Subject: Robot arms for laser welding in public training centres

Dear design office,

Our agency equips the country's public vocational training centres and buys by open tender. We need a floor-standing six-axis robot arm for laser welding, 300 a year. Your bid covers the arm only; cabinet and welding head are separate lots.

It must carry a 10 kg head at 1500 mm from its column, with the head's centre of mass up to 50 mm in front of and 50 mm beside the tool flange. A 6 kg wire feeder rides on the arm too. The flange must be ISO 9409-1-50-4-M6. It should sweep at least 280° about the column and return to a point within ±0.1 mm. Air and shielding gas, each in a 6 mm tube, must be led to the wrist.

The supply is 220 V, 4.5 kW at most. Each bay has 600 x 950 mm of concrete floor for the mounting. Our hoists limit the arm with its mounting to 270 kg.

The workshops are dry but full of fume and grinding dust, which must not reach gears or electrics. Centres close for three months in summer with the power off, and the arm must still know its position afterwards. Learners will drive it past the end of its travel. That should cost a cheap part and an hour, not a new arm.

We tender for spares separately, so motors and wearing parts should be of common sizes. The ceiling is €14,000 per arm.

We understand that you have machining, sheet metal, printing, welding and paint shops of your own, and regular suppliers for castings, forgings, mouldings, extrusions, gears, rubber and electronics.

Kind regards,
Head of Workshop Procurement

The designer's answer:

**What the shoulder has to hold**

The worst case is the arm stretched level, with head and feeder on it. I put the shoulder 185 mm ahead of the waist axis and 450 mm above the feet. The upper arm is 630 mm. The forearm's axis lies 120 mm above the elbow, with the wrist centre 665 mm out, so elbow to wrist is √(120² + 665²) = 676 mm. That gives 185 + 630 + 676 = 1491 mm to the wrist centre, and 119 mm more to the flange face: 1610 mm.

The head loads the shoulder with 10 × 9.81 × (0.630 + 0.676 + 0.119 + 0.050) = 145 N m. Links, drives and feeder bring the total to about 520 N m, an estimate. A 1.5 kW motor gives 1500 / 314 = 4.77 N m; through 145.6:1 at 80% that is about 555 N m. By that estimate J2 holds the arm without a balance spring, but with only 6% to spare. Its 10 N m brake holds 10 × 145.6 = 1456 N m.

The elbow motor could sit low in the turret and work through a parallel link. At the elbow, its 5.9 kg costs the shoulder 5.9 × 9.81 × 0.63 = 36 N m, already counted in the 520. The link would add two bearings and limit the travel, so the motor goes to the elbow.

J3 is the tight one. The head takes 10 × 9.81 × 0.845 = 83 N m, and forearm, wrist and feeder raise that to roughly 157 N m. The reducer is rated at 167 N m and the motor could give more. This margin decides the metal beyond the elbow. Iron castings would weigh 2.7 times as much as aluminium, so elbow housing, forearm and wrist body are A356. The 270 kg limit pulls the same way.

J1's motor lifts no weight and only works against inertia: about 77 kg m² stretched, its own rotor aside. At 480 N m it reaches 163°/s (2.84 rad/s) in 2.84 × 77 / 480 = 0.46 s.

The upper arm is a ductile iron box, 146 mm deep at its waist and about 70 mm thick, with walls of 6 to 7 mm. J2's 1400 N m peak on a section modulus of about 97,000 mm³ is 14 MPa. Stiffness sets that section, not strength.

**Getting the leads past a turning waist**

A hollow waist reducer would let the leads rise through the middle, but it pushes the motor off the axis and needs another gear stage. The price ceiling speaks for a solid cycloidal reducer with the motor on the axis. The leads then go round it, in a loop that rolls half as far as the waist turns.

The loop sets the size of the base. The largest lead is 9 mm and I want 11 diameters of bend radius. Between the clip centres above the floor and those under the turret there are 203 mm, so the radius is 101.5 mm. The curve round the pedestal tightens this to about 9 diameters, which the cable's data sheet must allow for moving leads. The loop's height makes the drum 247 mm high. A polypropylene trough keeps the leads off the iron.

From the turret, a conduit leads to the lower hub of the upper arm and another from its upper hub to the elbow. Both swivel on the joint axes. Motor and signal circuits have separate plugs, one with pins on the robot and the other with sockets, so they can't be crossed.

**A wrist without slack teeth**

Motors in the elbow with nested shafts would make a slim wrist, but they need bevel gears, and their backlash eats the ±0.1 mm. I use strain wave reducers close to each joint. J4 has a 200 W motor, a 20:28 belt and 80:1. J5 has the same motor across the root of the fork, a 1:1 belt and 100:1. J6 has 100 W directly on 100:1.

With the wrist bent square, the head puts 10 × 9.81 × 0.169 = 17 N m on J4, and as much on J5 when the tool's axis and J5's own both lie level. The wrist's own weight adds about 2 N m. They are rated at 45 and 31 N m. The 50 mm side offset puts 5 N m on J6, rated at 16.

J6's leads cross J5 as two flat ribbons, wound like a clock spring. The leads of J5 and J6 and both tubes run through the hollow J4. The wrist has no passage for a laser fibre, so that runs outside.

**Castings for 300 a year**

Welded boxes would need a jig, stress relief and much fitting for each arm. Die casting tools for pieces this large would not pay at 300. Sand castings need only patterns and core boxes, and they allow closed, curved links. They ask for draft, 3 mm of stock on machined faces, and walls of about 5 to 10 mm. Base and turret are grey iron, where mass low down does no harm. The upper arm is 816 mm long, more than our mill takes, so both its reducer seats are cut on the router in one clamping, with light cuts.

Most flat pieces are laser cut and most round ones turned. J1, J2 and J3 share one motor, and J1 and J2 one adapter.

**When a learner runs it into the end**

Each main axis has something soft or slender that is meant to give way before a casting does. The waist has a 22 mm steel pin under the turret, 116 mm out, which meets a bracket on the pedestal at 167°. J1's peak puts 1400 / 0.116 = 12 kN on it. A run-in at full speed bends it. One M16 thread frees it, but only once the turret has been lifted off the base. The shoulder's rib meets pads of soft aluminium, two screws each. The elbow has a 20 mm pin. J4 to J6 rely on the controller alone.

**Putting it together**

The turret gets its loom, stop pin, rubber lip, adapters, reducers and motors first. It hangs over the open drum while the loop is laid, and the waist reducer is then bolted from below. While hands are in the drum, a stand must carry it too. Upper arm and elbow follow as groups built on the bench; their leads and covers come last. The loom's contacts are crimped, and the plug bodies go on after the leads are through. Grease goes in at a port on the connector plate for J1 and at nipples under the hub covers for J2 and J3.

The encoders' lithium cell sits behind a small hatch. Its successor is plugged in before the old one is pulled, so the zeros survive.

**Check against the brief**

- 10 kg at 1500 mm, with feeder: reach met, with the flange at 1610 mm; measured to the wrist centre it is 1491 mm. Load to be tested: by estimate J2 is at 520 of 555 N m and J3 at about 157 of 167, and margins of 6% are no wider than the estimate's own error.
- Tool flange: met, four M6 on a 50 mm circle, with the 63 h8 spigot, 31.5 H7 recess and 6 H7 pin hole.
- Sweep of 280°: met, 330°.
- ±0.1 mm: to be tested. There are no encoders on the outputs.
- Air and gas at the wrist: met, two 6 mm tubes.
- 220 V: met, all six motors are made for it. 4.5 kW: to be tested. The motors' ratings add up to 5.0 kW, so it holds only while they don't all work fully at once. The data sheet that goes with the arm therefore orders the cabinet's builder to cap the whole draw, with brakes and the cabinet's own losses, at 4.5 kW, which may slow quick moves.
- Floor area: met, 508 x 836 mm of the 600 x 950.
- 270 kg: met by estimate. An allowance of 216 kg falls 24 short: adding up the links gives 174 kg, and the plate 66, so the arm is stated at 240 kg.
- Dust: to be tested for the gears, which have O-rings and lip seals; missed for the electrics. The 2 mm gap between drum and turret leads to the cable room, where the battery board lies, so a rubber lip under the turret closes it. The open well of the waist motor leads there too. A gasketed lid must close it, and the lid's seat on the casting has to be worked out, since motor and plug stand out of the turret's sloping back; the waist motor's heat is then to be tested.
- Three months without power: met; 8.5 Ah / 0.3 mA is 3.2 years.
- Overrun: to be tested at J2 and J3. Missed at J1, whose pin is cheap but takes more than an hour, since the turret must come off; missed at J4 to J6, which have no renewable stops. J1's pin must move outside, to the turret's rim, and meet a lug on the drum, so that it unscrews in place. J4 to J6 each need a renewable stop, which leaves J4 and J6 less than a full turn; all four are still to be sized.
- Common spares: met for the wrist's ball bearing and both belts. A belt of 230 mm isn't in every catalogue, so J4's motor sits 52.1 mm from the axis, where the common 225 mm fits: 2 × 52.1 + 120 + 0.8 = 225. The motors have common frames but short shafts, and the lip seals are slimmer than usual; for these and the reducers a second source is still to be confirmed. Failing that, the parts round them must change to take ordinary sizes. Missed for the rubber lip under the turret: it wears, but is moulded to our own drawing, and the turret must come off to renew it. It must give way to a strip of catalogue profile round the outside of the turret's rim, changed in place; how that meets the drum is to be worked out.
- €14,000: not costed. The solid waist reducer, shared motors, sand castings and the missing balance spring serve it.

One more point is open: at full joint speed the motors run above their rated 3000 rpm; J3 needs 223 / 6 × 105 = 3900, of 4000 at most. The makers' torque curves must show enough left there, or the joint speeds must come down.

The well's lid, the outer lip strip and the four stops aren't in the model below yet. The release waits for them, for the tests, the costing and the makers' data still open above, and for the second sources.

design.py (build123d, millimetres) builds the pieces and their assembly, and ends with product, the parts list, where each made piece names the folder of its shop programs. Its other words: bodies: what moves as one, the first standing still; joins: how the copies of a body hold; joints: a tree, each at 0 in the pose drawn; couples: gears, screws, belts and cables; cables: drawn only; order: each copy with the way it comes from, and how far; show: about six seconds of the product at work; stands: false if it is held, hung or bolted down; mounted: what a wall, door or bench holds; yearly: how many are made in a year; spec: the ratings, loads, sizes and flows of such a product; drives: what moves each axis; tools: tool points with their payload; tolerances: datums, sizes and fits that matter, by piece. Part 1 of 5:

FILE: design.py
"""Six-axis laser welding arm, 10 kg at 1500 mm. The arm reaches toward +y; its right side is +x."""

import math
from functools import cache
from typing import NamedTuple

from build123d import *


# ---------------------------------------------------------------- axes and pose
PLATE_T = 20
J2_Y, J2_Z = 185, 450  # from the waist axis and the soles of the feet
UPPER_ARM = 630
ELBOW_OFFSET = 120
FOREARM = 665
FLANGE_REACH = 119
J2_POSE, J3_POSE, J5_POSE = 43, -44.5, -88.5  # about +x, from an upright arm with a level forearm
J1_RANGE, J2_RANGE, J3_RANGE, J4_RANGE, J5_RANGE, J6_RANGE = (-165, 165), (-95, 70), (-75, 85), (-180, 180), (-115, 115), (-360, 360)

# ---------------------------------------------------------------- shop sizes
STOCK = 3  # left on the faces of a casting that are machined
DRAFT = 1.2
BLEND = 3  # at the roots of cast pads and bosses
LEAD = 0.8  # lead-in chamfer of pilots and seats
EDGE_BREAK, EDGE_ROUND = 0.3, 1  # edges that a hand meets: a chamfer mill breaks the cut ones, and the pattern rounds the cast ones
PLAY = 0.04  # comes off a spigot
GASKET_T, GASKET = 1, 0.8  # the rubber under each cover, as cut and as squeezed
PITCH = {3: 0.5, 4: 0.7, 5: 0.8, 6: 1, 8: 1.25, 10: 1.5, 12: 1.75, 16: 2}
CLEARANCE = {3: 3.4, 4: 4.5, 5: 5.5, 6: 6.6, 8: 9, 10: 11, 16: 17.5}
CAP_HEAD = {3: (5.5, 2.5), 4: (7, 3), 5: (8.5, 4), 6: (10, 5), 8: (13, 6), 10: (16, 8), 12: (18, 10), 16: (24, 14)}  # ISO 4762: head, key
BUTTON_HEAD = {3: (5.7, 1.65, 2), 4: (7.6, 2.2, 2.5), 5: (9.5, 2.75, 3), 6: (10.5, 3.3, 4)}  # ISO 7380: head, height, key
SUNK_HEAD = (8.96, 2.48)  # ISO 10642 M4: head, height

X, Y, Z = Vector(1, 0, 0), Vector(0, 1, 0), Vector(0, 0, 1)
PLAN = Plane.XY  # sketched in x and y, drawn out along +z
SIDE = Plane.YZ  # sketched in y and z, drawn out along +x
REAR = Plane.XZ  # sketched in x and z, drawn out along -y
AHEAD = Plane.ZX  # sketched in z and x, drawn out along +y


# ---------------------------------------------------------------- sketches and features
def polar(radius, angle, centre=(0, 0)):
    return centre[0] + radius * math.cos(math.radians(angle)), centre[1] + radius * math.sin(math.radians(angle))


def xyz(vector):
    return [round(c, 3) for c in vector]


def slope(angle):
    return math.tan(math.radians(angle))


def outline(corners, plane=PLAN):
    """A sketch through corners (u, v), or (u, v, radius) where one is rounded."""
    turn = sum(a[0] * b[1] - a[1] * b[0] for a, b in zip(corners, [*corners[1:], corners[0]]))
    face = Face(Wire.make_polygon([corner[:2] for corner in corners[:: 1 if turn > 0 else -1]]))
    for u, v, *radius in corners:
        if radius:
            face = face.fillet_2d(radius[0], [face.vertices().sort_by_distance((u, v, 0))[0]])
    return plane * face


def oblong(u0, u1, v0, v1, *radius):
    return [(u0, v0, *radius), (u1, v0, *radius), (u1, v1, *radius), (u0, v1, *radius)]


def centred(size, at=(0, 0), *radius):
    return oblong(at[0] - size[0] / 2, at[0] + size[0] / 2, at[1] - size[1] / 2, at[1] + size[1] / 2, *radius)


def sector(radii, angles, plane=PLAN, rounded=0):
    """A sketch of part of a ring about the plane's origin; its outer corners may be rounded."""
    (inner, outer), (start, end) = radii, angles
    with BuildSketch(plane) as sketch:
        with BuildLine():
            near, far = (CenterArc((0, 0), radius, start, end - start) for radius in (inner, outer))
            Line(near @ 0, far @ 0)
            Line(near @ 1, far @ 1)
        make_face()
        if rounded:
            fillet(sketch.vertices().sort_by_distance((0, 0, 0))[2:], rounded)
    return sketch.sketch.face()


def prism(corners, start, end, plane=PLAN):
    return Solid.extrude(outline(corners, plane.offset(start)), plane.z_dir * (end - start))


def spun(corners, plane=PLAN):
    """Corners (radius, height) revolved about the plane's normal."""
    return Solid.revolve(outline(corners, Plane(plane.origin, plane.x_dir, -plane.y_dir)), 360, Axis(plane.origin, plane.z_dir))


def rod(d, start, end, plane=PLAN, at=(0, 0)):
    return Solid.make_cylinder(d / 2, abs(end - start), Plane(plane.from_local_coords((*at, min(start, end))), plane.x_dir, plane.z_dir))


def boss(d, root, top, plane=PLAN, at=(0, 0), draft=2):
    """A drafted boss, d across at its top."""
    way = plane.z_dir * math.copysign(1, top - root)
    return Solid.make_cone(d / 2 + abs(top - root) * slope(draft), d / 2, abs(top - root), Plane(plane.from_local_coords((*at, root)), plane.x_dir, way))


def eased(solid, *ways):
    """Rounds the edges of the faces that lie furthest along these ways."""
    return solid.fillet(EDGE_ROUND, [edge for way in ways for edge in solid.faces().sort_by(Axis((0, 0, 0), way))[-1].edges()])


def cut(*solids):
    add(list(solids), mode=Mode.SUBTRACT)


def bolt_circle(count, d, level=0, plane=PLAN, start=0, centre=(0, 0)):
    return [plane.from_local_coords((*polar(d / 2, start + 360 * k / count, centre), level)) for k in range(count)]


def four(u, v, level=0, plane=PLAN, centre=(0, 0)):
    return [plane.from_local_coords((centre[0] + a * u, centre[1] + b * v, level)) for a, b in ((1, 1), (-1, 1), (-1, -1), (1, -1))]


class Seat(NamedTuple):
    """A round cut: the middle of its floor, the way that it opens, its diameter and height, and its lead-in."""

    at: Vector
    way: Vector
    d: float
    height: float
    lead: float = 0

    def solids(self):
        r, h = self.d / 2, self.height
        mouth = [(r, h - self.lead), (r + self.lead, h)] if self.lead else [(r, h)]
        return [spun([(0, 0), (r, 0), *mouth, (0, h)], Plane(self.at, z_dir=self.way))]


class Groove(NamedTuple):
    """A ring groove in a face: the middle of its floor, the way that it opens, its mean diameter, its width and its depth."""

    at: Vector
    way: Vector
    d: float
    width: float
    depth: float

    def solids(self):
        return [spun(oblong((self.d - self.width) / 2, (self.d + self.width) / 2, 0, self.depth), Plane(self.at, z_dir=self.way))]


class Holes(NamedTuple):
    """Holes from their mouths against the way that they open. Tapped ones stand at the major diameter for the length of the thread."""

    mouths: list
    way: Vector
    d: float
    depth: float
    thread: float = 0
    pitch: float = 0

    def solids(self):
        r, core = self.d / 2, (self.d - self.pitch) / 2
        step = [(r, -self.thread), (core, -self.thread), (core, -self.depth)] if 0 < self.thread < self.depth else [(r, -self.depth)]
        return [spun([(0, 0), (r, 0), *step, (0, -self.depth)], Plane(mouth, z_dir=self.way)) for mouth in self.mouths]

    def places(self, frame, lift=0):
        """Where the screws stand, with their heads so far off the mouths; or under the far ends, if lift is None."""
        way, reach = (-self.way, self.depth) if lift is None else (self.way, lift)
        return [frame * Plane(mouth + way * reach, z_dir=way).location for mouth in self.mouths]

    def threads(self):
        return [{"male": False, "d": self.d, "pitch": self.pitch, "from": xyz(mouth), "to": xyz(mouth - self.way * self.thread)} for mouth in self.mouths]


def tapped(mouths, way, size, length, through=False):
    return Holes(mouths, way, size, length if through else length + 3 * PITCH[size], length, PITCH[size])


def clear(mouths, way, size, depth):
    return Holes(mouths, way, CLEARANCE[size], depth)


def sunk(floors, way, d, height):
    """Counterbores and spot faces, from their floors."""
    return Holes([floor + way * height for floor in floors], way, d, height)


def zero_mark(mouth, way, depth=5):
    """A notch in the rim of a link; at an axis's zero it lines up with its neighbour's."""
    return Holes([mouth], way, 3, depth)


def machine(*features):
    for feature in features:
        cut(*feature.solids())


def gasket(rim, windows, holes):
    """Sheet rubber between an outline and its windows, with a cover's screw holes."""
    with BuildPart() as sheet:
        extrude(rim, GASKET_T, dir=Z)
        extrude(windows, GASKET_T, dir=Z, mode=Mode.SUBTRACT)
        cut(*(rod(holes.d, 0, GASKET_T, at=(p.X, p.Y)) for p in holes.mouths))
    return sheet.part


def creases(part, keep):
    """The sharp edges of a part whose middles pass the test."""
    def sharp(edge):
        faces = [face for face in part.faces() if edge in face.edges()]
        return len(faces) == 2 and faces[0].normal_at(edge @ 0.5).get_angle(faces[1].normal_at(edge @ 0.5)) > 15

    return [edge for edge in part.edges() if keep(edge @ 0.5) and sharp(edge)]


# ---------------------------------------------------------------- sizes of the bought drives
class Cycloid(NamedTuple):
    """A two-stage cycloidal reducer; depths count from its output face."""

    output_d: float
    pilot_d: float
    flange_d: float
    flange: tuple
    case_end: float
    length: float
    case_bolts: tuple  # count, circle, size
    output_bolts: tuple
    cranks: tuple  # count, circle and diameter of their bores, which are open to the grease
    face_seal: float  # bore of the O-ring between output and link
    motor_face: float


class Servo(NamedTuple):
    """A servo motor; its flange is z = 0, and its shaft points to +z."""

    frame: float
    corner_d: float
    ends: tuple  # of flange, stator, brake and encoder
    pilot_d: float
    pilot_h: float
    circle: float
    screw: int
    shaft_d: float
    shaft_l: float
    end_screw: int
    key: tuple  # width, length, depth in the shaft, depth in the hub
    rotor_d: float
    cap_d: float


RV60 = Cycloid(133, 159, 183, (18, 38), 60, 66, (16, 171, 8), (12, 105, 10), (3, 62, 24), 120, 116)  # size 60N, at J1 and J2
RV20 = Cycloid(105, 123, 145, (17, 32), 55, 62, (16, 135, 6), (6, 72, 10), (2, 55, 20), 90, 108)  # size 20E, at J3
RV_RATIOS, J4_RATIO, J5_RATIO, J6_RATIO = (121, 145.6, 105), 80, 100, 100
OUTPUT_PILOT, OUTPUT_THREAD = 5, 21
DOWEL, DOWEL_HOLE = (8, 20), 8.2  # it only clocks a cycloidal output, and the floor of its hole keeps it in
FACE_CORD, FACE_GROOVE, SEAL_WASHER = 3, (4, 2.3), (10.7, 16, 1.5)  # each link shuts its output: an O-ring round the bolts, a bonded seal under each head
GREASE_PLUG, GREASE_PITCH, GREASE_ROOM = 8, 1, 112  # thread of nipples and taper plugs
EARTH_SCREW, SPOT_D = 6, 28
POWER_D, ENCODER_D, TUBE_D = (9, 5), (6, 4), 6  # leads of the main axes and of the wrist, and the tubes
GROMMET_HOLE, GROMMET_GRIP, GROMMET_LIP, GROMMET_WAYS = 22, 10, (28, 2.5), (-4, 5.5)  # it is slit, and grips a power and an encoder lead
MAIN = Servo(110, 146, (12, 98, 124, 158), 95, 4, 130, 8, 19, 36, 5, (6, 22, 3.5, 2.8), 60, 70)  # 110 frame, 1.5 kW
WRIST = Servo(60, 80, (7, 56, 85, 108), 50, 3, 70, 4, 14, 23, 4, (5, 14, 3, 2.3), 32, 44)  # 60 frame, 200 W
SMALL = Servo(40, 54, (5, 54, 80, 98), 30, 2.5, 46, 3, 8, 16, 3, (2, 8, 1.2, 1), 22, 34)  # 40 frame, 100 W
SHOULDER = 4  # of each motor's shaft, from its flange
MOTOR_TWIST = -22.5  # the plugs of the J2 and J3 motors point down and back


def dowel_place(reducer, plane=PLAN):
    return bolt_circle(1, reducer.output_bolts[1], 0, plane, 180 / reducer.output_bolts[0])


def output_mount(reducer, plane, wall, middle):
    """Pilot, O-ring groove, bolt holes, their spot faces, dowel hole and grease port for a cycloidal output whose face is the plane."""
    (count, circle, size), out = reducer.output_bolts, plane.z_dir
    return (
        Seat(plane.origin, -out, reducer.output_d, OUTPUT_PILOT, LEAD),
        Groove(plane.offset(FACE_GROOVE[1]).origin, -out, reducer.face_seal + FACE_GROOVE[0], *FACE_GROOVE),
        clear(bolt_circle(count, circle, 0, plane), -out, size, wall),
        sunk(bolt_circle(count, circle, wall, plane), out, SEAL_WASHER[1] + 2, STOCK),
        Holes(dowel_place(reducer, plane), -out, DOWEL_HOLE, DOWEL[1] / 2 + 2),
        Holes([plane.offset(middle).origin], out, GREASE_PLUG, middle, 12, GREASE_PITCH),
    )


# ---------------------------------------------------------------- floor plate and base
PLATE_X, PLATE_Y = (-258, 250), (-424, 412)
PLATE_MIDDLE = (sum(PLATE_X) / 2, sum(PLATE_Y) / 2)
PLATE_OUTLINE = oblong(*PLATE_X, *PLATE_Y, 5)
PLATE_CHAMFER = 0.5
ANCHOR_HOLES = Holes(four(166, 390, PLATE_T, centre=PLATE_MIDDLE), Z, 14, PLATE_T)
SPARE_HOLES = tapped([p for u in (75, 230) for v in (310, 402) for p in four(u, v, PLATE_T, centre=PLATE_MIDDLE)], Z, 10, PLATE_T, True)
FOOT_BOLT, FOOT_PIN, FOOT_JACK, FOOT_T, FOOT_TOP = 176, 139, 220, 19, 20.6
FOOT = [(158, 46), (248, 146, 14), (178, 213, 14), (93, 151), (100, 90)]
FOOT_COVES = ((23, 55), (23, 46))  # degrees off the x axis over which the front and the rear feet blend into the drum
DRUM_R, DRUM_H, DRUM_WALL, FLOOR_T = 177, 247, 6, 12
BAND_R, BAND_ANGLE = 188, 46  # the rear quarter of the drum stands out
BAND_WALL, BAND_HOLLOW = 8, 27  # over the box it is cored out, so many degrees each way; its solid ends feed the floor
BOX_W, BOX_H, BOX_Y, BOX_WALL = 220, 166, -282, 8
BOX_SCREW_X, BOX_SCREW_Z = 100, (12, 155)
J1_OUTPUT_Z = 211
J1_FACE = Plane(Z * J1_OUTPUT_Z, X, -Z)
PEDESTAL_R, PEDESTAL_T, PEDESTAL_WEB = (104, 80), 22, (80, 12)
PEDESTAL_BORE = (97, 73)  # radii of its core, which leaves a wall of 10
PEDESTAL_TOP = J1_OUTPUT_Z + OUTPUT_PILOT
STOP_R, STOP_BRACKET = 116, (22, 127, 199)  # the pin's radius; the bracket's thickness, reach and lower edge
LOOP_R, CLAMP_R = 149, 146  # the leads lie loose and greased in a rolling loop round the pedestal
CLAMP_ANGLES = ((-66, -58), (42, 34))  # two P-clips hold each of its ends, in the base and under the turret
# A welded trough keeps the loop off the iron: it rolls on the liner, leans on the wall, and the shelf carries its upper run where the bend never comes.
LINER_R, LINER_ANGLES, LINER_T = (115, 165.5), (-52, 250), 2
WALL_T, WALL_H, WALL_GATE, WALL_SEAM = 1.5, 232, 64, 0.5  # it is wrapped round liner and shelf; the leads come in under its gate, between the liner's ends
SHELF_R, SHELF_ANGLES, SHELF_Z, SHELF_T = 135, (-105, 48), 208, 3


class Clip(NamedTuple):
    """A rubber-lined P-clip, DIN 3016. Its screw stands at the origin, and the leads run along x."""

    bore: float
    width: float
    wall: float
    screw: int

    def ring(self, x=0):
        radius = self.bore / 2 + self.wall
        return Vector(x, radius + self.screw, radius)


LOOP_CLIP, LEAD_CLIP, P_CLIP, CLIP_FOOT = Clip(28, 15, 3, 6), Clip(14, 12, 2, 4), Clip(8, 10, 2, 4), 2  # each squeezes its leads by 1


def clamp_planes(end, z, up):
    return [Plane((*polar(CLAMP_R - LOOP_CLIP.ring().Y, angle), z), polar(up, angle - 90), Z * up) for angle in CLAMP_ANGLES[end]]


FOOT_HOLES = clear(four(FOOT_BOLT, FOOT_BOLT, FOOT_T), Z, 16, FOOT_T)
PLATE_THREADS = tapped(four(FOOT_BOLT, FOOT_BOLT, PLATE_T), Z, 16, PLATE_T, True)
FOOT_SPOTS = sunk(FOOT_HOLES.mouths, Z, SPOT_D, 2)
FOOT_PINS = Holes(four(FOOT_BOLT, FOOT_PIN, FOOT_TOP), Z, 12, FOOT_TOP)
FOOT_EYES = tapped(four(FOOT_JACK, FOOT_PIN, FOOT_TOP), Z, 12, FOOT_TOP, True)  # for lifting eyes and jacking screws
BASE_SOLE = Seat(Vector(), -Z, 700, STOCK)
BASE_RIM = Seat(Z * DRUM_H, Z, 400, STOCK)
PEDESTAL_FACE = Seat(Z * PEDESTAL_TOP, Z, 2 * STOP_R + 36, STOCK)
PEDESTAL_PILOT, PEDESTAL_GROOVE, PEDESTAL_HOLES, PEDESTAL_SPOTS, PEDESTAL_DOWEL, PEDESTAL_PORT = output_mount(RV60, J1_FACE, PEDESTAL_T, PEDESTAL_WEB[1])
BASE_EARTH = tapped([Vector(*polar(CLAMP_R, -100), FLOOR_T - 2)], Z, EARTH_SCREW, FLOOR_T - 2, True)
BASE_EARTH_SPOT = sunk(BASE_EARTH.mouths, Z, SPOT_D, 3)
FLOOR_CLAMPS = clamp_planes(0, FLOOR_T, 1)
FLOOR_THREADS = tapped([plane.origin for plane in FLOOR_CLAMPS], Z, LOOP_CLIP.screw, FLOOR_T, True)
LINER_THREADS = tapped([Vector(*polar(LINER_R[0] + 6, a), FLOOR_T) for a in (-45, 45, 135, 225)], Z, 4, FLOOR_T, True)
GREASE_TUBE_WAY = Holes([Vector(-30, -102, 30)], -Y, 12, 22)
BASE_MARK = zero_mark(Vector(0, -BAND_R, DRUM_H), Z)
BOX_FACE = Seat(Vector(0, BOX_Y, BOX_H / 2), -Y, 320, STOCK)
BOX_SCREWS = tapped([Vector(s * BOX_SCREW_X, BOX_Y, z) for s in (-1, 1) for z in BOX_SCREW_Z], -Y, 5, 12)


def make_floor_plate():
    with BuildPart() as plate:
        extrude(outline(PLATE_OUTLINE), PLATE_T)
        machine(PLATE_THREADS, ANCHOR_HOLES, SPARE_HOLES)
        under, top = plate.faces().sort_by(Axis.Z)[0], plate.faces().sort_by(Axis.Z)[-1]
        chamfer(top.edges() + under.outer_wire().edges(), PLATE_CHAMFER)
    return plate.part


@cache
def base_skin():
    low, high = -STOCK, DRUM_H + STOCK
    flare = (high - low) * slope(1.05)
    with BuildPart() as skin:
        add(spun([(0, low), (BAND_R + flare, low), (BAND_R, high), (0, high)]))
        edge = polar(300, -90 + BAND_ANGLE)
        loft([outline([(0, y), (edge[0], edge[1] + y), (0, y - 420), (-edge[0], edge[1] + y)], PLAN.offset(z)) for y, z in ((2 * flare, low), (0, high))], ruled=True, mode=Mode.INTERSECT)
        add(spun([(0, low), (DRUM_R + flare, low), (DRUM_R, high), (0, high)]))
        half, foot = BOX_W / 2, BOX_W / 2 + BOX_H * slope(1.05)
        box = prism([(-foot, low), (foot, low), (half, BOX_H, 9), (-half, BOX_H, 9)], 100, STOCK - BOX_Y, REAR)
        add(box.chamfer(STOCK + EDGE_ROUND, None, box.edges().group_by(Axis.Y)[0].sort_by(Axis.Z)[1:]))  # the cast bevel outlasts the facing
        fillet(creases(skin.part, lambda p: 20 < p.Z < BOX_H + 1 and abs(p.X) < foot + 1 and -200 < p.Y < -140), 9)
        for sx, sy in ((1, 1), (-1, 1), (-1, -1), (1, -1)):
            plan = outline([(sx * u, sy * v, *r) for u, v, *r in FOOT], PLAN.offset(low))
            foot = Solid.extrude(plan, Z * (FOOT_TOP - low))
            foot = foot.draft(foot.faces().sort_by(Axis.Z)[1:-1], PLAN.offset(low), 2)
            add(foot.fillet(2.5, foot.edges().group_by(Axis.Z)[-1]))
            wall = DRUM_R + flare * (high - FOOT_TOP) / (high - low)
            cove = outline([(wall - 2, FOOT_TOP - 1), (wall + 7, FOOT_TOP - 1), (wall + 7, FOOT_TOP), (wall, FOOT_TOP, 6), (wall - 7 * slope(1.05), FOOT_TOP + 7), (wall - 2, FOOT_TOP + 7)], REAR)
            start, end = sorted(sy * (90 - sx * (90 - angle)) for angle in FOOT_COVES[sy < 0])
            revolve(cove.rotate(Axis.Z, start), Axis.Z, end - start)
    return skin.part


@cache
def base_rooms():
    """The cable room round the pedestal with the connector box, and the inside of the pedestal."""
    inside, top = DRUM_R - DRUM_WALL, PEDESTAL_TOP + STOCK
    half, low, high = BOX_W / 2 - BOX_WALL, FLOOR_T, BOX_H - BOX_WALL
    with BuildPart() as ring:
        add(spun([(PEDESTAL_R[0], FLOOR_T, 10), (inside + 4, FLOOR_T, 5), (inside, DRUM_H + 10), (0, DRUM_H + 10), (0, top), (PEDESTAL_R[1], top, 3)]))
        hollow = outline([(inside - 10, FLOOR_T), (BAND_R - BAND_WALL + 4, FLOOR_T, 5), (BAND_R - BAND_WALL, DRUM_H - 20), (inside - 10, DRUM_H - 8)], REAR)  # the rim above it stays whole, for the waist's lip
        revolve(hollow.rotate(Axis.Z, -90 - BAND_HOLLOW), Axis.Z, 2 * BAND_HOLLOW)
        thick, reach, edge = STOP_BRACKET
        flank = [(34, -70), (thick / 2, 18 - STOP_R, 12), (thick / 2, -reach - 5)]
        cut(prism([*flank, *((-x, *rest) for x, *rest in flank[::-1])], 100, top) & prism([(-70, 130), (-reach, edge, 4), (-reach, top), (-70, top)], -40, 40, SIDE))
        add(prism(oblong(-half, half, low, high, 26), 140, 10 - BOX_Y, REAR))
    with BuildPart() as pedestal:
        under, web = J1_OUTPUT_Z - PEDESTAL_T - STOCK, J1_OUTPUT_Z - PEDESTAL_WEB[1]
        add(spun([(0, -10), (PEDESTAL_BORE[0], -10), (PEDESTAL_BORE[1], under, 5), (PEDESTAL_WEB[0] / 2, under), (PEDESTAL_WEB[0] / 2 - 3, web, 4), (0, web)]))
    return ring.part, pedestal.part


def make_base():
    with BuildPart() as base:
        add(base_skin())
        cut(*base_rooms())
        machine(BASE_SOLE, BASE_RIM, PEDESTAL_FACE, PEDESTAL_PILOT, PEDESTAL_GROOVE, PEDESTAL_HOLES, PEDESTAL_SPOTS, PEDESTAL_DOWEL, PEDESTAL_PORT, GREASE_TUBE_WAY)
        machine(FOOT_SPOTS, FOOT_HOLES, FOOT_PINS, FOOT_EYES, BASE_EARTH_SPOT, BASE_EARTH, FLOOR_THREADS, LINER_THREADS, BOX_FACE, BOX_SCREWS, BASE_MARK)
    return base.part


LINER_HOLES = clear([Vector(p.X, p.Y, LINER_T) for p in LINER_THREADS.mouths], Z, 4, LINER_T)


def make_loop_liner():
    with BuildPart() as liner:
        extrude(sector(LINER_R, LINER_ANGLES), LINER_T, dir=Z)
        machine(LINER_HOLES)
    return liner.part


def make_loop_wall():
    radii, seam = (LINER_R[1], LINER_R[1] + WALL_T), LINER_ANGLES[0] + 360 - WALL_SEAM
    with BuildPart() as wall:
        extrude(sector(radii, (LINER_ANGLES[0], seam)), WALL_H, dir=Z)
        extrude(sector(radii, (LINER_ANGLES[1], seam)), WALL_GATE, dir=Z, mode=Mode.SUBTRACT)
    return wall.part


def make_loop_shelf():
    with BuildPart() as shelf:
        with BuildSketch() as plan:
            add(sector((SHELF_R, LINER_R[1]), SHELF_ANGLES))
            fillet(plan.vertices().sort_by_distance((0, 0, 0))[:2], 15)
        extrude(amount=SHELF_T, dir=Z)
    return shelf.part


# ---------------------------------------------------------------- connector plate and what it carries; u is x, v is z
PANEL_T, PANEL_U, PANEL_V = 4, 108, (4, 163)
PANEL = REAR.offset(GASKET - BOX_Y)
PLUGS_U, PLUG_V = (14, 70), 88  # motors; encoders and brakes
PLUG_BODY, PLUG_FLANGE, PLUG_CUT, PLUG_SCREWS = (43, 73), (44, 93, 4), (35, 65), (16, 41.5)  # size 10B
HOUSING_H, HOOD_H = 29, 64
LATCH_PIN, LATCH_BITE, LATCH_PIVOT, LATCH_CATCH = 5, 0.4, (18.5, 15), (17.5, 39)  # a lever springs over two pins on the housing and two on the hood
INSERT_L, SHROUD_H, SHROUD_T = 21, 12, 2
HATCH_AT, HATCH, HATCH_T, HATCH_SCREWS = (-55, 122), (52, 50), 1.5, (21, 20)
HATCH_WINDOW = ((22.5, 13.5), (15.5, 20))  # half sizes of a cross: room for a finger on each side of the cell, and for its plugs above it
POST_D, POST_H = 4.2, 20  # clinch stand-off, in the hardened grade for stainless sheet
BOARD, BOARD_T = oblong(-26, 40, -25, 25), 1.6
BOARD_PLUG, BOARD_PLUG_PITCH, BOARD_PLUG_H = (33, -5), 2, 6  # the encoders' plug is a JST PH and a cell's a JST XH, so that neither fits the other's socket
# A wired lithium cell of size C (IEC ER26500, 8.5 Ah) keeps the six encoders, at 0.3 mA, for 3.2 years with the cabinet off; it is renewed every second year.
CELL, CELL_AT, CELL_WAY, CELL_PAD = (26.2, 50), (0, -5), 27.5, (12, 5, 0.8)  # it lies end-on behind the hatch, and a rubber pad, squeezed so far, keeps it in its cup
CELL_PLUGS = ((-7.5, 14.5), (5, 14.5))  # the new cell is plugged in before the old one is pulled
CUP_WALL, CUP_FLANGE = 1.5, 2
CUP_FLOOR = BOARD_T + POST_H + GASKET - CELL_PAD[1] + CELL_PAD[2] - CELL[1]  # from the board's underside
PORT, PORT_HOLE, PORT_NUT = (14, 1), 14.2, (17, 4)  # thread of all small fittings, and their lock nuts
PORTS = {"gas": (-68, 76), "air": (-28, 76), "grease": (-68, 38), "socket": (-28, 38)}

PANEL_HOLES = Holes([Vector(p.X, p.Z, PANEL_T) for p in BOX_SCREWS.mouths], Z, CLEARANCE[5], PANEL_T)
PANEL_THREADS = tapped([p for u in PLUGS_U for p in four(*PLUG_SCREWS, PANEL_T, centre=(u, PLUG_V))], Z, 4, PANEL_T, True)
PANEL_PORTS = Holes([Vector(*at, PANEL_T) for at in PORTS.values()], Z, PORT_HOLE, PANEL_T)
PANEL_POSTS = Holes(four(*HATCH_SCREWS, PANEL_T, centre=HATCH_AT), Z, POST_D, PANEL_T)
HATCH_HOLES = clear(four(*HATCH_SCREWS, HATCH_T), Z, 3, HATCH_T)
PANEL_OUTLINE = oblong(-PANEL_U, PANEL_U, *PANEL_V, 8)


def hatch_window(at=(0, 0)):
    (wide, low), (narrow, high) = HATCH_WINDOW
    quarter = [(wide, low), (narrow, low), (narrow, high)]
    return [(at[0] + a * u, at[1] + b * v, 2) for a, b in ((1, 1), (-1, 1), (-1, -1), (1, -1)) for u, v in quarter[:: a * b]]


PANEL_WINDOWS = [hatch_window(HATCH_AT), *(centred(PLUG_CUT, (u, PLUG_V), 2) for u in PLUGS_U)]


def make_connector_plate():
    with BuildPart() as plate:
        extrude(outline(PANEL_OUTLINE), PANEL_T)
        extrude([outline(window) for window in PANEL_WINDOWS], PANEL_T, mode=Mode.SUBTRACT)
        machine(PANEL_HOLES, PANEL_THREADS, PANEL_PORTS, PANEL_POSTS)
    return plate.part


def make_connector_gasket():
    return gasket(outline(PANEL_OUTLINE), outline(oblong(BOX_WALL - BOX_W / 2, BOX_W / 2 - BOX_WALL, FLOOR_T, BOX_H - BOX_WALL, 26)), PANEL_HOLES)


def make_battery_gasket():
    return gasket(outline(centred(HATCH, (0, 0), 3)), outline(hatch_window()), HATCH_HOLES)


def make_battery_cover():
    with BuildPart() as cover:
        extrude(outline(centred(HATCH, (0, 0), 3)), HATCH_T)
        machine(HATCH_HOLES)
    return cover.part


def make_battery_board():
    with BuildPart() as board:
        extrude(outline(BOARD), BOARD_T)
        machine(Holes(four(*HATCH_SCREWS, BOARD_T), Z, 3.2, BOARD_T))
        cut(rod(CELL_WAY, 0, BOARD_T, at=CELL_AT))
    return board.part


def make_cell_cup():  # it hangs behind the board, on its screws
    with BuildPart() as cup:
        with BuildSketch():
            for screw in four(*HATCH_SCREWS):
                SlotCenterPoint((screw + Vector(CELL_AT)) / 2, screw, 8)
        extrude(amount=-CUP_FLANGE)
        add(rod(CELL_WAY + 2 * CUP_WALL, CUP_FLOOR - CUP_WALL, 0, at=CELL_AT))
        cut(rod(CELL_WAY, CUP_FLOOR, 0, at=CELL_AT))
        machine(clear(four(*HATCH_SCREWS), Z, 3, CUP_FLANGE))
    return cup.part


def make_round(d, height):
    with BuildPart() as piece:
        add(spun([(0, 0), (d / 2, 0), (d / 2, height, 1), (0, height)]))
    return piece.part


def latch_pins(at, play=0):
    inner, tip = PLUG_BODY[0] / 2 - 2, PLUG_BODY[0] / 2 + 1 + LATCH_BITE + play
    return [rod(LATCH_PIN + 2 * play, a * inner, a * tip, SIDE, (b * at[0], at[1])) for a in (-1, 1) for b in (-1, 1)]


def make_plug_housing():
    with BuildPart() as housing:
        extrude(outline(centred(PLUG_FLANGE[:2], (0, 0), 4)), PLUG_FLANGE[2])
        extrude(outline(centred(PLUG_BODY, (0, 0), 3)), HOUSING_H)
        extrude(outline(centred(PLUG_CUT, (0, 0), 2)), HOUSING_H, mode=Mode.SUBTRACT)
        add(latch_pins(LATCH_PIVOT))
        machine(clear(four(*PLUG_SCREWS, PLUG_FLANGE[2]), Z, 4, PLUG_FLANGE[2]))
    return housing.part


# The motor plug has its pins on the robot, the signal plug its sockets: crossed, nose meets nose and shroud meets shroud, 12 mm short of home.
def insert_key(play):
    return prism(centred((4 + 2 * play, 2 * SHROUD_T + 4 + 2 * play), (8, PLUG_CUT[1] / 2)), -SHROUD_H / 2, SHROUD_H / 2)


def make_pin_insert():  # its contacts are left off
    with BuildPart() as insert:
        add(prism(centred(PLUG_CUT, (0, 0), 2), -SHROUD_H / 2 - INSERT_L, SHROUD_H / 2))
        cut(prism(centred([size - 2 * SHROUD_T for size in PLUG_CUT], (0, 0), 1), -SHROUD_H / 2, SHROUD_H / 2) - insert_key(0))
    return insert.part


def make_socket_insert():
    with BuildPart() as insert:
        add(prism(centred(PLUG_CUT, (0, 0), 2), SHROUD_H / 2, SHROUD_H / 2 + INSERT_L))
        add(prism(centred([size - 2 * SHROUD_T - 0.4 for size in PLUG_CUT], (0, 0), 1), 0.2 - SHROUD_H / 2, SHROUD_H / 2))
        cut(insert_key(0.2))
    return insert.part


def make_plug_hood():
    with BuildPart() as hood:
        extrude(outline(centred(PLUG_BODY, (0, 0), 3), PLAN.offset(HOUSING_H)), HOOD_H, taper=1.2)
        extrude(outline(centred((PLUG_BODY[0] + 2, PLUG_BODY[1] + 2), (0, 0), 4), PLAN.offset(HOUSING_H)), 8)
        add(prism(centred((PLUG_BODY[0] + 0.5, PLUG_BODY[1] - 9), (0, 0), 0.5), HOUSING_H + 28, HOUSING_H + 30))  # grip ribs
        add(prism(centred((18, PLUG_BODY[1] - 1), (0, 0), 0.5), HOUSING_H + HOOD_H - 11, HOUSING_H + HOOD_H - 4))  # label pads
        for ledge, depth in ((0, SHROUD_H / 2 + INSERT_L), (4, HOOD_H - 4)):  # the insert's ends bear on ledges
            extrude(outline(centred((PLUG_CUT[0], PLUG_CUT[1] - 2 * ledge), (0, 0), 2), PLAN.offset(HOUSING_H)), depth, mode=Mode.SUBTRACT)
        cut(rod(25, HOUSING_H, HOUSING_H + HOOD_H))
        add(latch_pins(LATCH_CATCH))
    return hood.part


def make_plug_lever():
    """One of two stirrups that draw the hood onto its housing."""
    u, v = PLUG_BODY[0] / 2 + 1, PLUG_BODY[1] / 2
    with BuildPart() as lever:
        for side in (-1, 1):
            add(prism([(v - 24, 9, 3), (v - 12, 9, 3), (v - 6, 22), (v + 4, 26), (v + 4, 34), (v - 14, 35), (v - 14, 43, 3), (v - 24, 43, 3)], side * u, side * (u + 1.5), SIDE))
            add([rod(7, side * u, side * (u + 3), SIDE, at) for at in (LATCH_PIVOT, LATCH_CATCH)])
        add(prism(oblong(v + 1, v + 4, 26, 34), -u, u, SIDE))
        cut(*latch_pins(LATCH_PIVOT, 0.02), *latch_pins(LATCH_CATCH, 0.02))
    return lever.part


def make_plug_gland():
    top = HOUSING_H + HOOD_H
    with BuildPart() as gland:
        add(spun([(9, top - 4), (12.5, top - 4), (12.5, top + 20), (14, top + 20), (14, top + 28, 4), (9, top + 28)]))
        for level, height in ((top, 6), (top + 10, 11)):
            with BuildSketch(PLAN.offset(level)):
                RegularPolygon(15, 6, major_radius=False)
                Circle(12, mode=Mode.SUBTRACT)
            extrude(amount=height)
    return gland.part


PORT_STEM = 12
COLLET = [(3, 5), (5, 5), (5, 7), (4, 7), (4, 12), (3, 12)]  # of a push-in fitting


def port_fitting(profile, bore):
    with BuildPart() as fitting:
        with BuildSketch():
            RegularPolygon(9, 6, major_radius=False)
        extrude(amount=6)
        add(spun([(0, -PORT_STEM), (PORT[0] / 2, -PORT_STEM), (PORT[0] / 2, 1), *profile, (0, profile[-1][1])]))
        cut(rod(bore, -PORT_STEM, profile[-1][1]))
    return fitting.part


def make_push_in_fitting():
    with BuildPart() as fitting:
        add(port_fitting([(7.5, 1), (7.5, 12), (5, 12)], 6))
        cut(spun(COLLET))
    return fitting.part


def make_release_ring():
    with BuildPart() as ring:
        add([spun(COLLET), spun([(3, 12), (5.5, 12), (5.5, 14), (7.5, 14), (7.5, 17, 1), (3, 17)])])
    return ring.part


def make_gas_coupler():
    return port_fitting([(6.5, 1), (6.5, 22), (4, 25), (4, 27), (6, 28), (6, 31), (4.5, 33)], 6)


def make_user_socket():
    with BuildPart() as socket:
        add(spun([(0, -PORT_STEM), (PORT[0] / 2, -PORT_STEM), (PORT[0] / 2, 0), (10, 0), (10, 3), (8, 3), (8, 9), (6, 9), (6, 4), (0, 4)]))
    return socket.part


def lock_nut(thread, flats, height):
    with BuildPart() as nut:
        with BuildSketch():
            RegularPolygon(flats / 2, 6, major_radius=False)
            Circle(thread / 2, mode=Mode.SUBTRACT)
        extrude(amount=height)
    return nut.part


def make_port_nut():
    return lock_nut(PORT[0], *PORT_NUT)


LUG_T, LUG_BARREL = 1, Vector(13.5, 0, 2.5)  # ring terminal of an earth lead


def make_p_clip(size):  # drawn shut
    half, ring = size.width / 2, size.ring()
    with BuildPart() as clip:
        extrude(outline(oblong(-half, half, -half, ring.Y, 1)), CLIP_FOOT)
        add(rod(2 * ring.Z - 0.2, -half, half, SIDE, (ring.Y, ring.Z)))
        cut(rod(size.bore, -half, half, SIDE, (ring.Y, ring.Z)), rod(CLEARANCE[size.screw], 0, CLIP_FOOT))
    return clip.part


def make_earth_lug():
    with BuildPart() as lug:
        add([rod(12, 0, LUG_T), prism(oblong(0, 10, -2, 2), 0, LUG_T), rod(4.6, 7, LUG_BARREL.X, SIDE, (0, LUG_BARREL.Z))])
        cut(rod(EARTH_SCREW + 0.4, 0, LUG_T))
    return lug.part


def make_grommet():  # z = 0 under its outer lip
    neck, lip, thick = GROMMET_HOLE / 2, GROMMET_LIP[0] / 2, GROMMET_LIP[1]
    with BuildPart() as grommet:
        add(spun([(0, thick), (lip, thick, 2), (lip, 0), (neck, 0), (neck, -GROMMET_GRIP), (lip, -GROMMET_GRIP), (neck - 1, -GROMMET_GRIP - thick), (0, -GROMMET_GRIP - thick)]))
        cut(*(rod(d[0], -GROMMET_GRIP - thick, thick, at=(x, 0)) for d, x in zip((POWER_D, ENCODER_D), GROMMET_WAYS)))
    return grommet.part


# Grease for J1 goes in under the black plug, through a tube to the middle of the pedestal, up through the gears, and out at the adapter.
GREASE_TUBE, UNION_H, GREASE_RIM, GREASE_STEM = 8, 22, 1.5, 8
BULKHEAD_PORT = Holes([Z * GREASE_RIM], Z, GREASE_PLUG, 11, 11, GREASE_PITCH)


def make_grease_bulkhead():
    with BuildPart() as union:
        add(spun([(0, -PORT_STEM), (PORT[0] / 2, -PORT_STEM), (PORT[0] / 2, 0), (10, 0), (10, GREASE_RIM), (0, GREASE_RIM)]))
        cut(rod(6, -PORT_STEM, 0))
        machine(BULKHEAD_PORT)
    return union.part


def make_blanking_plug():
    with BuildPart() as plug:
        add(spun([(0, -GREASE_STEM), (GREASE_PLUG / 2, -GREASE_STEM), (GREASE_PLUG / 2, 0), (11, 0), (11, 3, 2), (0, 3)]))
        cut(prism(centred((2, 12)), 1.5, 3))
    return plug.part


def make_grease_union():
    with BuildPart() as union:
        add([rod(GREASE_PLUG, -GREASE_STEM, 0), hexagon(14, 0, 6), rod(12, 6, 10), hexagon(14, 10, UNION_H)])
        cut(rod(5, -GREASE_STEM, UNION_H))
    return union.part


def make_grease_nipple():  # DIN 71412 A
    with BuildPart() as nipple:
        add([hexagon(9, 0, 3), spun([(0, -5.5), (GREASE_PLUG / 2, -5.5), (GREASE_PLUG / 2, 3), (2.4, 5.5), (3.25, 8, 1), (2, 10.5), (0, 10.5)])])
    return nipple.part


# ---------------------------------------------------------------- turret, in the base's coordinates
DISC_R, DISC_Z = 188, (DRUM_H + 2, 266)
WAIST_R, SHOULDER_R, TURRET_WALL, TURRET_EDGE, TURRET_BLEND = 112, 116, 9, 14, 20
BACK_Z, BACK_BLEND = 402, 50  # where the 45 degree back crosses the waist axis
LEFT_SIDE, RIGHT_SIDE = (9, 3.7), (6, 9.5)  # degrees that each side draws in toward the front and toward the top
J2_OUTPUT_X, SHOULDER_X = 76, 72
WELL_D, POCKET_D, RECESS_D = 150, 184, 188
ADAPTER_D, ADAPTER_PLAY, ADAPTER_SEAT, RING_T = 148, 0.12, RV60.length, 28
HOOD_X, HOOD_W, HOOD_Z, HOOD_R, HOOD_WALL, HOOD_PORT_Z = 205, 96, 364, 40, 8, 322
RISER_X = (116, 168)  # the harness comes up through the disc here
PAD_X, PAD_Y, PAD_Z = (-190, -130), (-125, -1), 272
WELL_BOSS, WELL_BOSS_Z = 64, (362, 485)
ROOM_BACK_Y, BARREL_WALL = -48, 10  # the back is solid under the well's rear bosses, and feeds them; the wall round the J2 reducer inside the neck
POCKET_BOSS_R, POCKET_BOSSES = 103, {20: -61, 85: -71, 143: -90, 238: -93, 310: -74}  # angle: x of its top
LEAD_HOLE = (110, 333)
STOP_PIN, STOP_SOCKET, STOP_STUD, STOP_HEAD, STOP_SLEEVE = 22, 22, (16, 22), (25, 8), (30, 44)
# The shoulder's stops are two pads of soft aluminium, each backed by a cast block, which the arm's rib meets end on, 1.5 degrees past its range.
# The arm's weight and the drive's peak together (16 kN on 204 mm2) leave a pad as it is: 78 MPa, of its 105. Run in at full speed, reach and load
# (250 J with the fall), it is crushed by 7 mm at 26 to 48 kN, stops the arm 5 degrees past its range, and is then renewed with its screws.
RIB_R, RIB_ANGLES, RIB_X, RIB_MARK = (92, 128), (48, 108), 74.5, 86
STOP_PAD_R, STOP_PAD_ANGLE, STOP_PAD_T = (103, 127), 14, 12
BLOCK_R, BLOCK_ANGLE, BLOCK_ROOT_X, BLOCK_X = (99, 128), 22, 48, SHOULDER_X + STOP_PAD_T
BLOCK_ANGLES = (RIB_ANGLES[1] + J2_RANGE[1] + 1.5 + STOP_PAD_ANGLE, 360 + RIB_ANGLES[0] + J2_RANGE[0] - 1.5 - STOP_PAD_ANGLE)
STOP_PAD_SCREWS = [polar(sum(STOP_PAD_R) / 2, STOP_PAD_ANGLE / 2 + side * 3) for side in (-1, 1)]
CONDUIT_D, CONDUIT_THREAD = 40, (32, 1.5)

J2_FACE = Plane((J2_OUTPUT_X, J2_Y, J2_Z), Y, X)
J2_SIDE = Plane((0, J2_Y, J2_Z), Y, X)


ADAPTER_PIN, ADAPTER_PIN_AT = (5, 12), polar(RV60.case_bolts[1] / 2, 180 / RV60.case_bolts[0])  # it clocks an adapter
ADAPTER_TWISTS = (180, MOTOR_TWIST)


def adapter_mount(plane, mouth, twist):
    """Recess, pilot, threads and pin hole for the motor adapter of the reducer whose output face is the plane."""
    seat = plane.offset(-ADAPTER_SEAT)
    count, circle, size = RV60.case_bolts
    return (
        Seat(seat.origin, plane.z_dir, RECESS_D, ADAPTER_SEAT - mouth),
        Seat(seat.offset(-RING_T).origin, plane.z_dir, ADAPTER_D, RING_T, LEAD),
        tapped(bolt_circle(count, circle, 0, seat), plane.z_dir, size, 19),
        Holes([seat.from_local_coords(Vector(ADAPTER_PIN_AT).rotate(Axis.Z, twist))], plane.z_dir, ADAPTER_PIN[0], ADAPTER_PIN[1] - 4),
    )


J1_RECESS, J1_PILOT, J1_THREADS, J1_PIN = adapter_mount(J1_FACE, DISC_Z[0] - J1_OUTPUT_Z, ADAPTER_TWISTS[0])
J2_RECESS, J2_PILOT, J2_THREADS, J2_PIN = adapter_mount(J2_FACE, J2_OUTPUT_X - SHOULDER_X, ADAPTER_TWISTS[1])
DISC_FACE = Seat(Z * DISC_Z[0], -Z, 480, STOCK)
BLOCK_FACE = Seat(Vector(BLOCK_X, J2_Y, J2_Z), X, 2 * RIB_R[1] + 6, 10)
SHOULDER_FACE = Seat(Vector(SHOULDER_X, J2_Y, J2_Z), X, 2 * BLOCK_R[0], BLOCK_X - SHOULDER_X)
RIB_TRACK = (BLOCK_R[0] - 10, STOP_PAD_R[1] + 10), (BLOCK_ANGLES[1] - 360, BLOCK_ANGLES[0])
SHOULDER_MARK = zero_mark(J2_SIDE.from_local_coords((*polar(SHOULDER_R - 1, RIB_MARK), SHOULDER_X)), X, 9)
STOP_BORE = Holes([Vector(0, STOP_R, DISC_Z[0])], -Z, STOP_PIN, STOP_SOCKET)
STOP_THREAD = tapped([STOP_BORE.mouths[0] + Z * STOP_SOCKET], -Z, STOP_STUD[0], STOP_STUD[1] + 3)
DISC_EARTH = tapped([Vector(*polar(STOP_R, -40), DISC_Z[0])], -Z, EARTH_SCREW, 11)
DISC_CLAMPS = clamp_planes(1, DISC_Z[0], -1)
DISC_THREADS = Holes([plane.origin for plane in DISC_CLAMPS], -Z, LOOP_CLIP.screw, 13, 11.5, PITCH[LOOP_CLIP.screw])
STOP_PADS = [J2_SIDE.offset(SHOULDER_X).location * Rot(0, 0, angle) for angle in (BLOCK_ANGLES[0] - STOP_PAD_ANGLE, BLOCK_ANGLES[1])]
STOP_PAD_THREADS = tapped([(place * Pos(*at)).position for place in STOP_PADS for at in STOP_PAD_SCREWS], X, 4, 13)
DISC_MARK = zero_mark(Vector(0, -DISC_R, DISC_Z[0]), -Z)
HOOD_SPOT = Seat(Vector(HOOD_X, 0, HOOD_PORT_Z), X, 54, 4)
HOOD_PORT = Holes([HOOD_SPOT.at], X, CONDUIT_THREAD[0], 12, 12, CONDUIT_THREAD[1])
PAD_THREADS = tapped([Vector(x, y, PAD_Z) for y in (-7, -114) for x in (-179, -137)] + [Vector(-166, -7, PAD_Z), Vector(-150, -114, PAD_Z)], Z, 6, 11)
WELL_THREADS = tapped([Vector(x, y, z) for x in (-WELL_BOSS, WELL_BOSS) for y, z in zip((-WELL_BOSS, WELL_BOSS), WELL_BOSS_Z)], Z, 6, 10)
POCKET_THREADS = tapped([J2_SIDE.from_local_coords((*polar(POCKET_BOSS_R, a), x)) for a, x in POCKET_BOSSES.items()], -X, 5, 9)
LEFT_WALL = Plane((-WAIST_R, 0, DISC_Z[1] - 20), z_dir=(-1, slope(LEFT_SIDE[0]), slope(LEFT_SIDE[1])))
LEAD_WAY = Holes([LEFT_WALL.offset(1).intersect(Axis((0, *LEAD_HOLE), X))], LEFT_WALL.z_dir, GROMMET_HOLE, GROMMET_GRIP + 2)

def turret_plan(inset):
    """Round behind the waist axis, and drawn in toward the front and the top."""
    radius, low, high = WAIST_R + 1.5 - inset, 200, 600
    with BuildPart() as plan:
        with BuildSketch(PLAN.offset(low)):
            with BuildLine():
                left, right = polar(radius, 180 - LEFT_SIDE[0]), polar(radius, RIGHT_SIDE[0])
                ThreePointArc(left, (0, -radius), right)
                Polyline(right, polar(320, 90 + RIGHT_SIDE[0], right), polar(320, 90 - LEFT_SIDE[0], left), left)
            make_face()
        extrude(amount=high - low, dir=Z, taper=DRAFT)
        for side, (ahead, up) in ((-1, LEFT_SIDE), (1, RIGHT_SIDE)):
            out = Vector(side, slope(ahead), slope(up)).normalized()
            split(bisect_by=Plane(Vector(side * WAIST_R, 0, DISC_Z[1] - 20) - out * inset, z_dir=out), keep=Keep.BOTTOM)
    return plan.part


@cache
def turret_skin():
    low, radius, centre = DISC_Z[0] - STOCK, SHOULDER_R - TURRET_EDGE, (J2_Y, J2_Z)
    back = BACK_Z - TURRET_EDGE * math.sqrt(2)
    with BuildPart() as body:
        with BuildSketch(SIDE):
            with BuildLine():
                neck, chin = polar(radius, 150, centre), polar(radius, -45, centre)
                bend = (back - neck[1] + slope(60) * neck[0]) / (slope(60) - 1)
                FilletPolyline(neck, (bend, back + bend), (-125, back - 125), radius=BACK_BLEND)
                Polyline((-125, back - 125), (-125, 210), (chin[0] - chin[1] + 210, 210), chin)
                ThreePointArc(chin, polar(radius, 45, centre), neck)
            make_face()
        extrude(amount=130, both=True)
        add(turret_plan(TURRET_EDGE), mode=Mode.INTERSECT)
        offset(amount=TURRET_EDGE)
        split(bisect_by=PLAN.offset(DISC_Z[1] - 8))
    with BuildPart() as skin:
        add(body.part)
        add(spun([(0, low), (DISC_R + 0.5, low), (DISC_R, DISC_Z[1], 2.5), (0, DISC_Z[1])]))
        fillet(creases(skin.part, lambda p: abs(p.Z - DISC_Z[1]) < 0.01 and math.hypot(p.X, p.Y) < DISC_R - 5), TURRET_BLEND)
        add(spun([(0, 0), (SHOULDER_R - 0.5, 0), (SHOULDER_R - 0.5, SHOULDER_X + STOCK, 7), (0, SHOULDER_X + STOCK)], J2_SIDE))
        for end, way in zip(BLOCK_ANGLES, (1, -1)):
            for reach, top in ((STOP_PAD_ANGLE + 1, SHOULDER_X), (2, BLOCK_X)):  # the pad's seat, and its block
                angles = sorted((end - way * reach, end + way * BLOCK_ANGLE))
                extrude(sector((BLOCK_R[0] - STOCK, BLOCK_R[1]), angles, J2_SIDE.offset(BLOCK_ROOT_X), 3), top + STOCK - BLOCK_ROOT_X, dir=X)
        half = HOOD_W / 2
        hood = prism([(-half - 2.5, low), (half + 2.5, low), (half, HOOD_Z, HOOD_R), (-half, HOOD_Z, HOOD_R)], 60, HOOD_X + 6, SIDE)
        hood = hood.split(Plane((HOOD_X + 3.6, 0, low), z_dir=(1, 0, slope(DRAFT))), Keep.BOTTOM)
        add(hood.fillet(4, creases(hood, lambda p: p.X > HOOD_X and p.Z > low + 1)))
        fillet(creases(skin.part, lambda p: 60 < p.X < 125 and abs(p.Y) < half + 14 and DISC_Z[1] + 1 < p.Z < HOOD_Z + 2), 6)
        add(eased(Solid.extrude_taper(outline(oblong(*PAD_X, *PAD_Y, 3), PLAN.offset(low)), Z * (PAD_Z - low), DRAFT), Z))
        add([eased(boss(16, p.Z - 36, p.Z, at=(p.X, p.Y)), Z) for p in WELL_THREADS.mouths])
        add([eased(boss(16, p.X + 20, p.X, SIDE, (p.Y, p.Z)), -X) for p in POCKET_THREADS.mouths])
        tops = [Plane(p) for p in WELL_THREADS.mouths[::2]] + [Plane(p, z_dir=-X) for p in POCKET_THREADS.mouths]
        fillet(creases(skin.part, lambda p: any(math.hypot(q.X, q.Y) < 10 and -40 < q.Z < -0.1 for q in (top.to_local_coords(p) for top in tops))), BLEND)
    return skin.part


@cache
def turret_room():
    """The well of the waist motor, the neck, the hood and the bore of the shoulder."""
    floor, back = J1_PILOT.at.Z, BACK_Z - TURRET_WALL * math.sqrt(2)
    barrel, chin = RECESS_D / 2 + BARREL_WALL, J2_Z - J2_Y - (SHOULDER_R - TURRET_WALL) * math.sqrt(2)
    with BuildPart() as room:
        add(prism([(ROOM_BACK_Y, floor, 5), (104, floor, 8), (108, DISC_Z[1], 6), (DISC_Z[1] - chin, DISC_Z[1], 8), (350 - chin, 350, 6), (350 - chin, 370), (J2_Y, J2_Z), (80, back + 80), (ROOM_BACK_Y, back + ROOM_BACK_Y, 5)], -120, 120, SIDE))
        add(turret_plan(TURRET_WALL + 1), mode=Mode.INTERSECT)
        cut(rod(2 * barrel, -130, 130, J2_SIDE), boss(2 * STOP_PIN, DISC_Z[1] - 2, floor + 4, at=(0, STOP_R)))
        bore, recess = ADAPTER_D / 2 - STOCK, RECESS_D / 2 - STOCK
        add(spun([(0, 230), (recess, 230), (recess, J1_RECESS.at.Z - STOCK), (bore, J1_RECESS.at.Z - STOCK), (bore, floor), (WELL_D / 2, floor), (WELL_D / 2, 560), (0, 560)]))
        seat, behind = J2_RECESS.at.X + STOCK, J2_PILOT.at.X
        add(spun([(0, 95), (recess, 95), (recess, seat), (bore, seat), (bore, behind), (POCKET_D / 2, behind, 6), (POCKET_D / 2, -125), (0, -125)], J2_SIDE))
        half, top = HOOD_W / 2 - HOOD_WALL, HOOD_Z - HOOD_WALL
        tunnel = prism([(-half, 230), (half, 230), (half, top, HOOD_R - HOOD_WALL), (-half, top, HOOD_R - HOOD_WALL)], 50, HOOD_X - HOOD_PORT.depth, SIDE)
        add(tunnel & prism([(50, floor + 6), (RISER_X[0] - 6, floor + 6, 8), (RISER_X[0], 230), (RISER_X[1], 230), (RISER_X[1], DISC_Z[1]), (HOOD_X, DISC_Z[1]), (HOOD_X, HOOD_Z), (50, HOOD_Z)], -half - 1, half + 1, REAR))
    return room.part


@cache
def turret_casting():
    with BuildPart() as casting:
        add(turret_skin())
        cut(turret_room())
        fillet(creases(casting.part, lambda p: abs(math.hypot(p.X, p.Y) - WELL_D / 2) < 0.1 and p.Z > BACK_Z - 6 + p.Y), 4)
    return casting.part


def make_turret():
    with BuildPart() as turret:
        add(turret_casting())
        machine(DISC_FACE, J1_RECESS, J1_PILOT, J1_THREADS, J1_PIN, STOP_BORE, STOP_THREAD, DISC_EARTH, DISC_THREADS, DISC_MARK)
        extrude(sector(*RIB_TRACK, J2_SIDE.offset(SHOULDER_X), 10), BLOCK_X - SHOULDER_X, dir=X, mode=Mode.SUBTRACT)
        machine(BLOCK_FACE, SHOULDER_FACE, J2_RECESS, J2_PILOT, J2_THREADS, J2_PIN, STOP_PAD_THREADS, SHOULDER_MARK)
        machine(HOOD_SPOT, HOOD_PORT, PAD_THREADS, WELL_THREADS, POCKET_THREADS, LEAD_WAY)
    return turret.part


STOP_SHANK, STOP_RELIEF = (STOP_PIN - PLAY) / 2, (6.5, 4)  # z = 0 on the pin's shoulder, and its stud points to -z
STOP_NECK = STOP_SOCKET + STOP_SLEEVE[1]
STOP_HEXAGON = (19, 6)  # across flats, and height; the pin hangs head down, and is tightened to 60 N m with medium thread lock


def make_stop_pin():
    r, end, (root, relief), (flats, height) = STOP_STUD[0] / 2, -STOP_STUD[1], STOP_RELIEF, STOP_HEXAGON
    collar = STOP_NECK + STOP_HEAD[1] - height
    with BuildPart() as pin:
        add(spun([(0, end), (r - 1.5, end), (r, end + 1.5), (r, -relief), (root, -relief), (root, 0), (STOP_SHANK - 0.5, 0), (STOP_SHANK, 0.5), (STOP_SHANK, STOP_NECK),
                  (STOP_HEAD[0] / 2, STOP_NECK), (STOP_HEAD[0] / 2, collar), (0, collar)]))
        with BuildSketch(Plane.XY.offset(collar)):
            RegularPolygon(flats / 2, 6, major_radius=False)
        extrude(amount=height)
    return pin.part


WAIST_LIP = (174, 186)  # radii of its tip, which runs on the drum's rim, and of its outer edge


def make_waist_lip():  # z = 0 on the underside of the turret's disc, to which it is glued; drawn as it lies on the rim, but moulded with its tip 0.5 lower, so that it presses
    (tip, edge), gap = WAIST_LIP, DISC_Z[0] - DRUM_H
    with BuildPart() as lip:
        add(spun([(tip, -gap), (tip + 1, -gap), (tip + 5, -gap / 2), (edge, -gap / 2), (edge, 0), (tip + 5, 0), (tip, 0.6 - gap)]))
    return lip.part


STOP_PAD_HOLES = clear([Vector(*at, STOP_PAD_T) for at in STOP_PAD_SCREWS], Z, 4, STOP_PAD_T)


def make_stop_pad():  # about J2
    with BuildPart() as pad:
        extrude(sector(STOP_PAD_R, (0, STOP_PAD_ANGLE), rounded=1), STOP_PAD_T, dir=Z)
        with Locations(STOP_PAD_HOLES.mouths):
            CounterSinkHole(STOP_PAD_HOLES.d / 2, SUNK_HEAD[0] / 2, counter_sink_angle=90)
    return pad.part


# ---------------------------------------------------------------- motor adapter of J1 and J2, with z = 0 on the motor's face
ADAPTER_H = RV60.motor_face - RV60.flange[1]
ADAPTER_NECK = RV60.motor_face - ADAPTER_SEAT
ADAPTER_FLOOR = RV60.motor_face - RV60.case_end - 1
ADAPTER_OUTSIDE = [(ADAPTER_D / 2 - 1 - LEAD, 0), (ADAPTER_D / 2 - 1, LEAD), (ADAPTER_D / 2 - 1, ADAPTER_NECK - 14), ((ADAPTER_D - ADAPTER_PLAY) / 2, ADAPTER_NECK - 12), ((ADAPTER_D - ADAPTER_PLAY) / 2, ADAPTER_NECK), (RV60.flange_d / 2, ADAPTER_NECK), (RV60.flange_d / 2, ADAPTER_H)]
ADAPTER_INSIDE = [(RV60.pilot_d / 2 + 0.5, ADAPTER_H), (RV60.pilot_d / 2, ADAPTER_H - 1.5), (RV60.pilot_d / 2, ADAPTER_FLOOR), (68, ADAPTER_FLOOR), (68, 46), (GREASE_ROOM / 2, 36), (GREASE_ROOM / 2, 12), (MAIN.pilot_d / 2, 12), (MAIN.pilot_d / 2, 0)]
ADAPTER_HOLES = clear(bolt_circle(*RV60.case_bolts[:2], ADAPTER_H), Z, RV60.case_bolts[2], ADAPTER_H - ADAPTER_NECK)
ADAPTER_THREADS = tapped(bolt_circle(4, MAIN.circle, start=45), -Z, MAIN.screw, 16)
ADAPTER_PORTS = Holes(bolt_circle(2, 126), -Z, GREASE_PLUG, 46, 12, GREASE_PITCH)  # the old grease comes out at whichever is easier to reach
ADAPTER_PIN_HOLE = Holes([Vector(*ADAPTER_PIN_AT, ADAPTER_NECK)], -Z, ADAPTER_PIN[0] + 0.2, 7)


def make_motor_adapter():
    with BuildPart() as adapter:
        add(spun(ADAPTER_OUTSIDE + ADAPTER_INSIDE))
        machine(ADAPTER_HOLES, ADAPTER_THREADS, ADAPTER_PORTS, ADAPTER_PIN_HOLE)
    return adapter.part


# ---------------------------------------------------------------- upper arm: J2 is its x axis, and it rises along z
HUB_R, HEAD_R, WAIST_OF_ARM = 98, 88, (73, 400)  # half width and place of its narrowest part
ARM_LEFT, ARM_RIGHT, ARM_KINKS, ARM_WALL, ARM_EDGE = (86, 77), (170, 141), (110, 540), 6, 6
ARM_PARTING = 116
J3_OUTPUT_X = 80
HUB_BOSS_D, HUB_BOSS_X, HUB_T = (190, 172), (74, 75.5), 22
# The elbow's stop is a sleeved pin of S355 in an ear on the head. It meets the drum's lug, or the end of a hollow in the housing's flank, 2 degrees past the range.
# It holds the drive's peak and the weight (5.3 kN) without yielding; run in at full speed and load (140 J), it bends 8 mm at about 18 kN,
# which puts 70 MPa on the lug's root, stops the elbow 6.5 degrees past its range, and is then renewed.
EAR_R, EAR_D, EAR_X, EAR_ANGLE, J3_MARK = 103, 36, (97, 133), 23, 175
ELBOW_PIN, ELBOW_PIN_X, ELBOW_PIN_HEAD, ELBOW_SLEEVE, ELBOW_PIN_SCREW = 20, (55, 123), (23, 3), 26, 8
ELBOW_STOP_GAP = math.degrees(math.asin(ELBOW_SLEEVE / 2 / EAR_R)) + 2
ELBOW_STOPS = (EAR_ANGLE - J3_RANGE[1] - ELBOW_STOP_GAP, EAR_ANGLE - J3_RANGE[0] + ELBOW_STOP_GAP)  # the faces that it meets, in the housing's angles
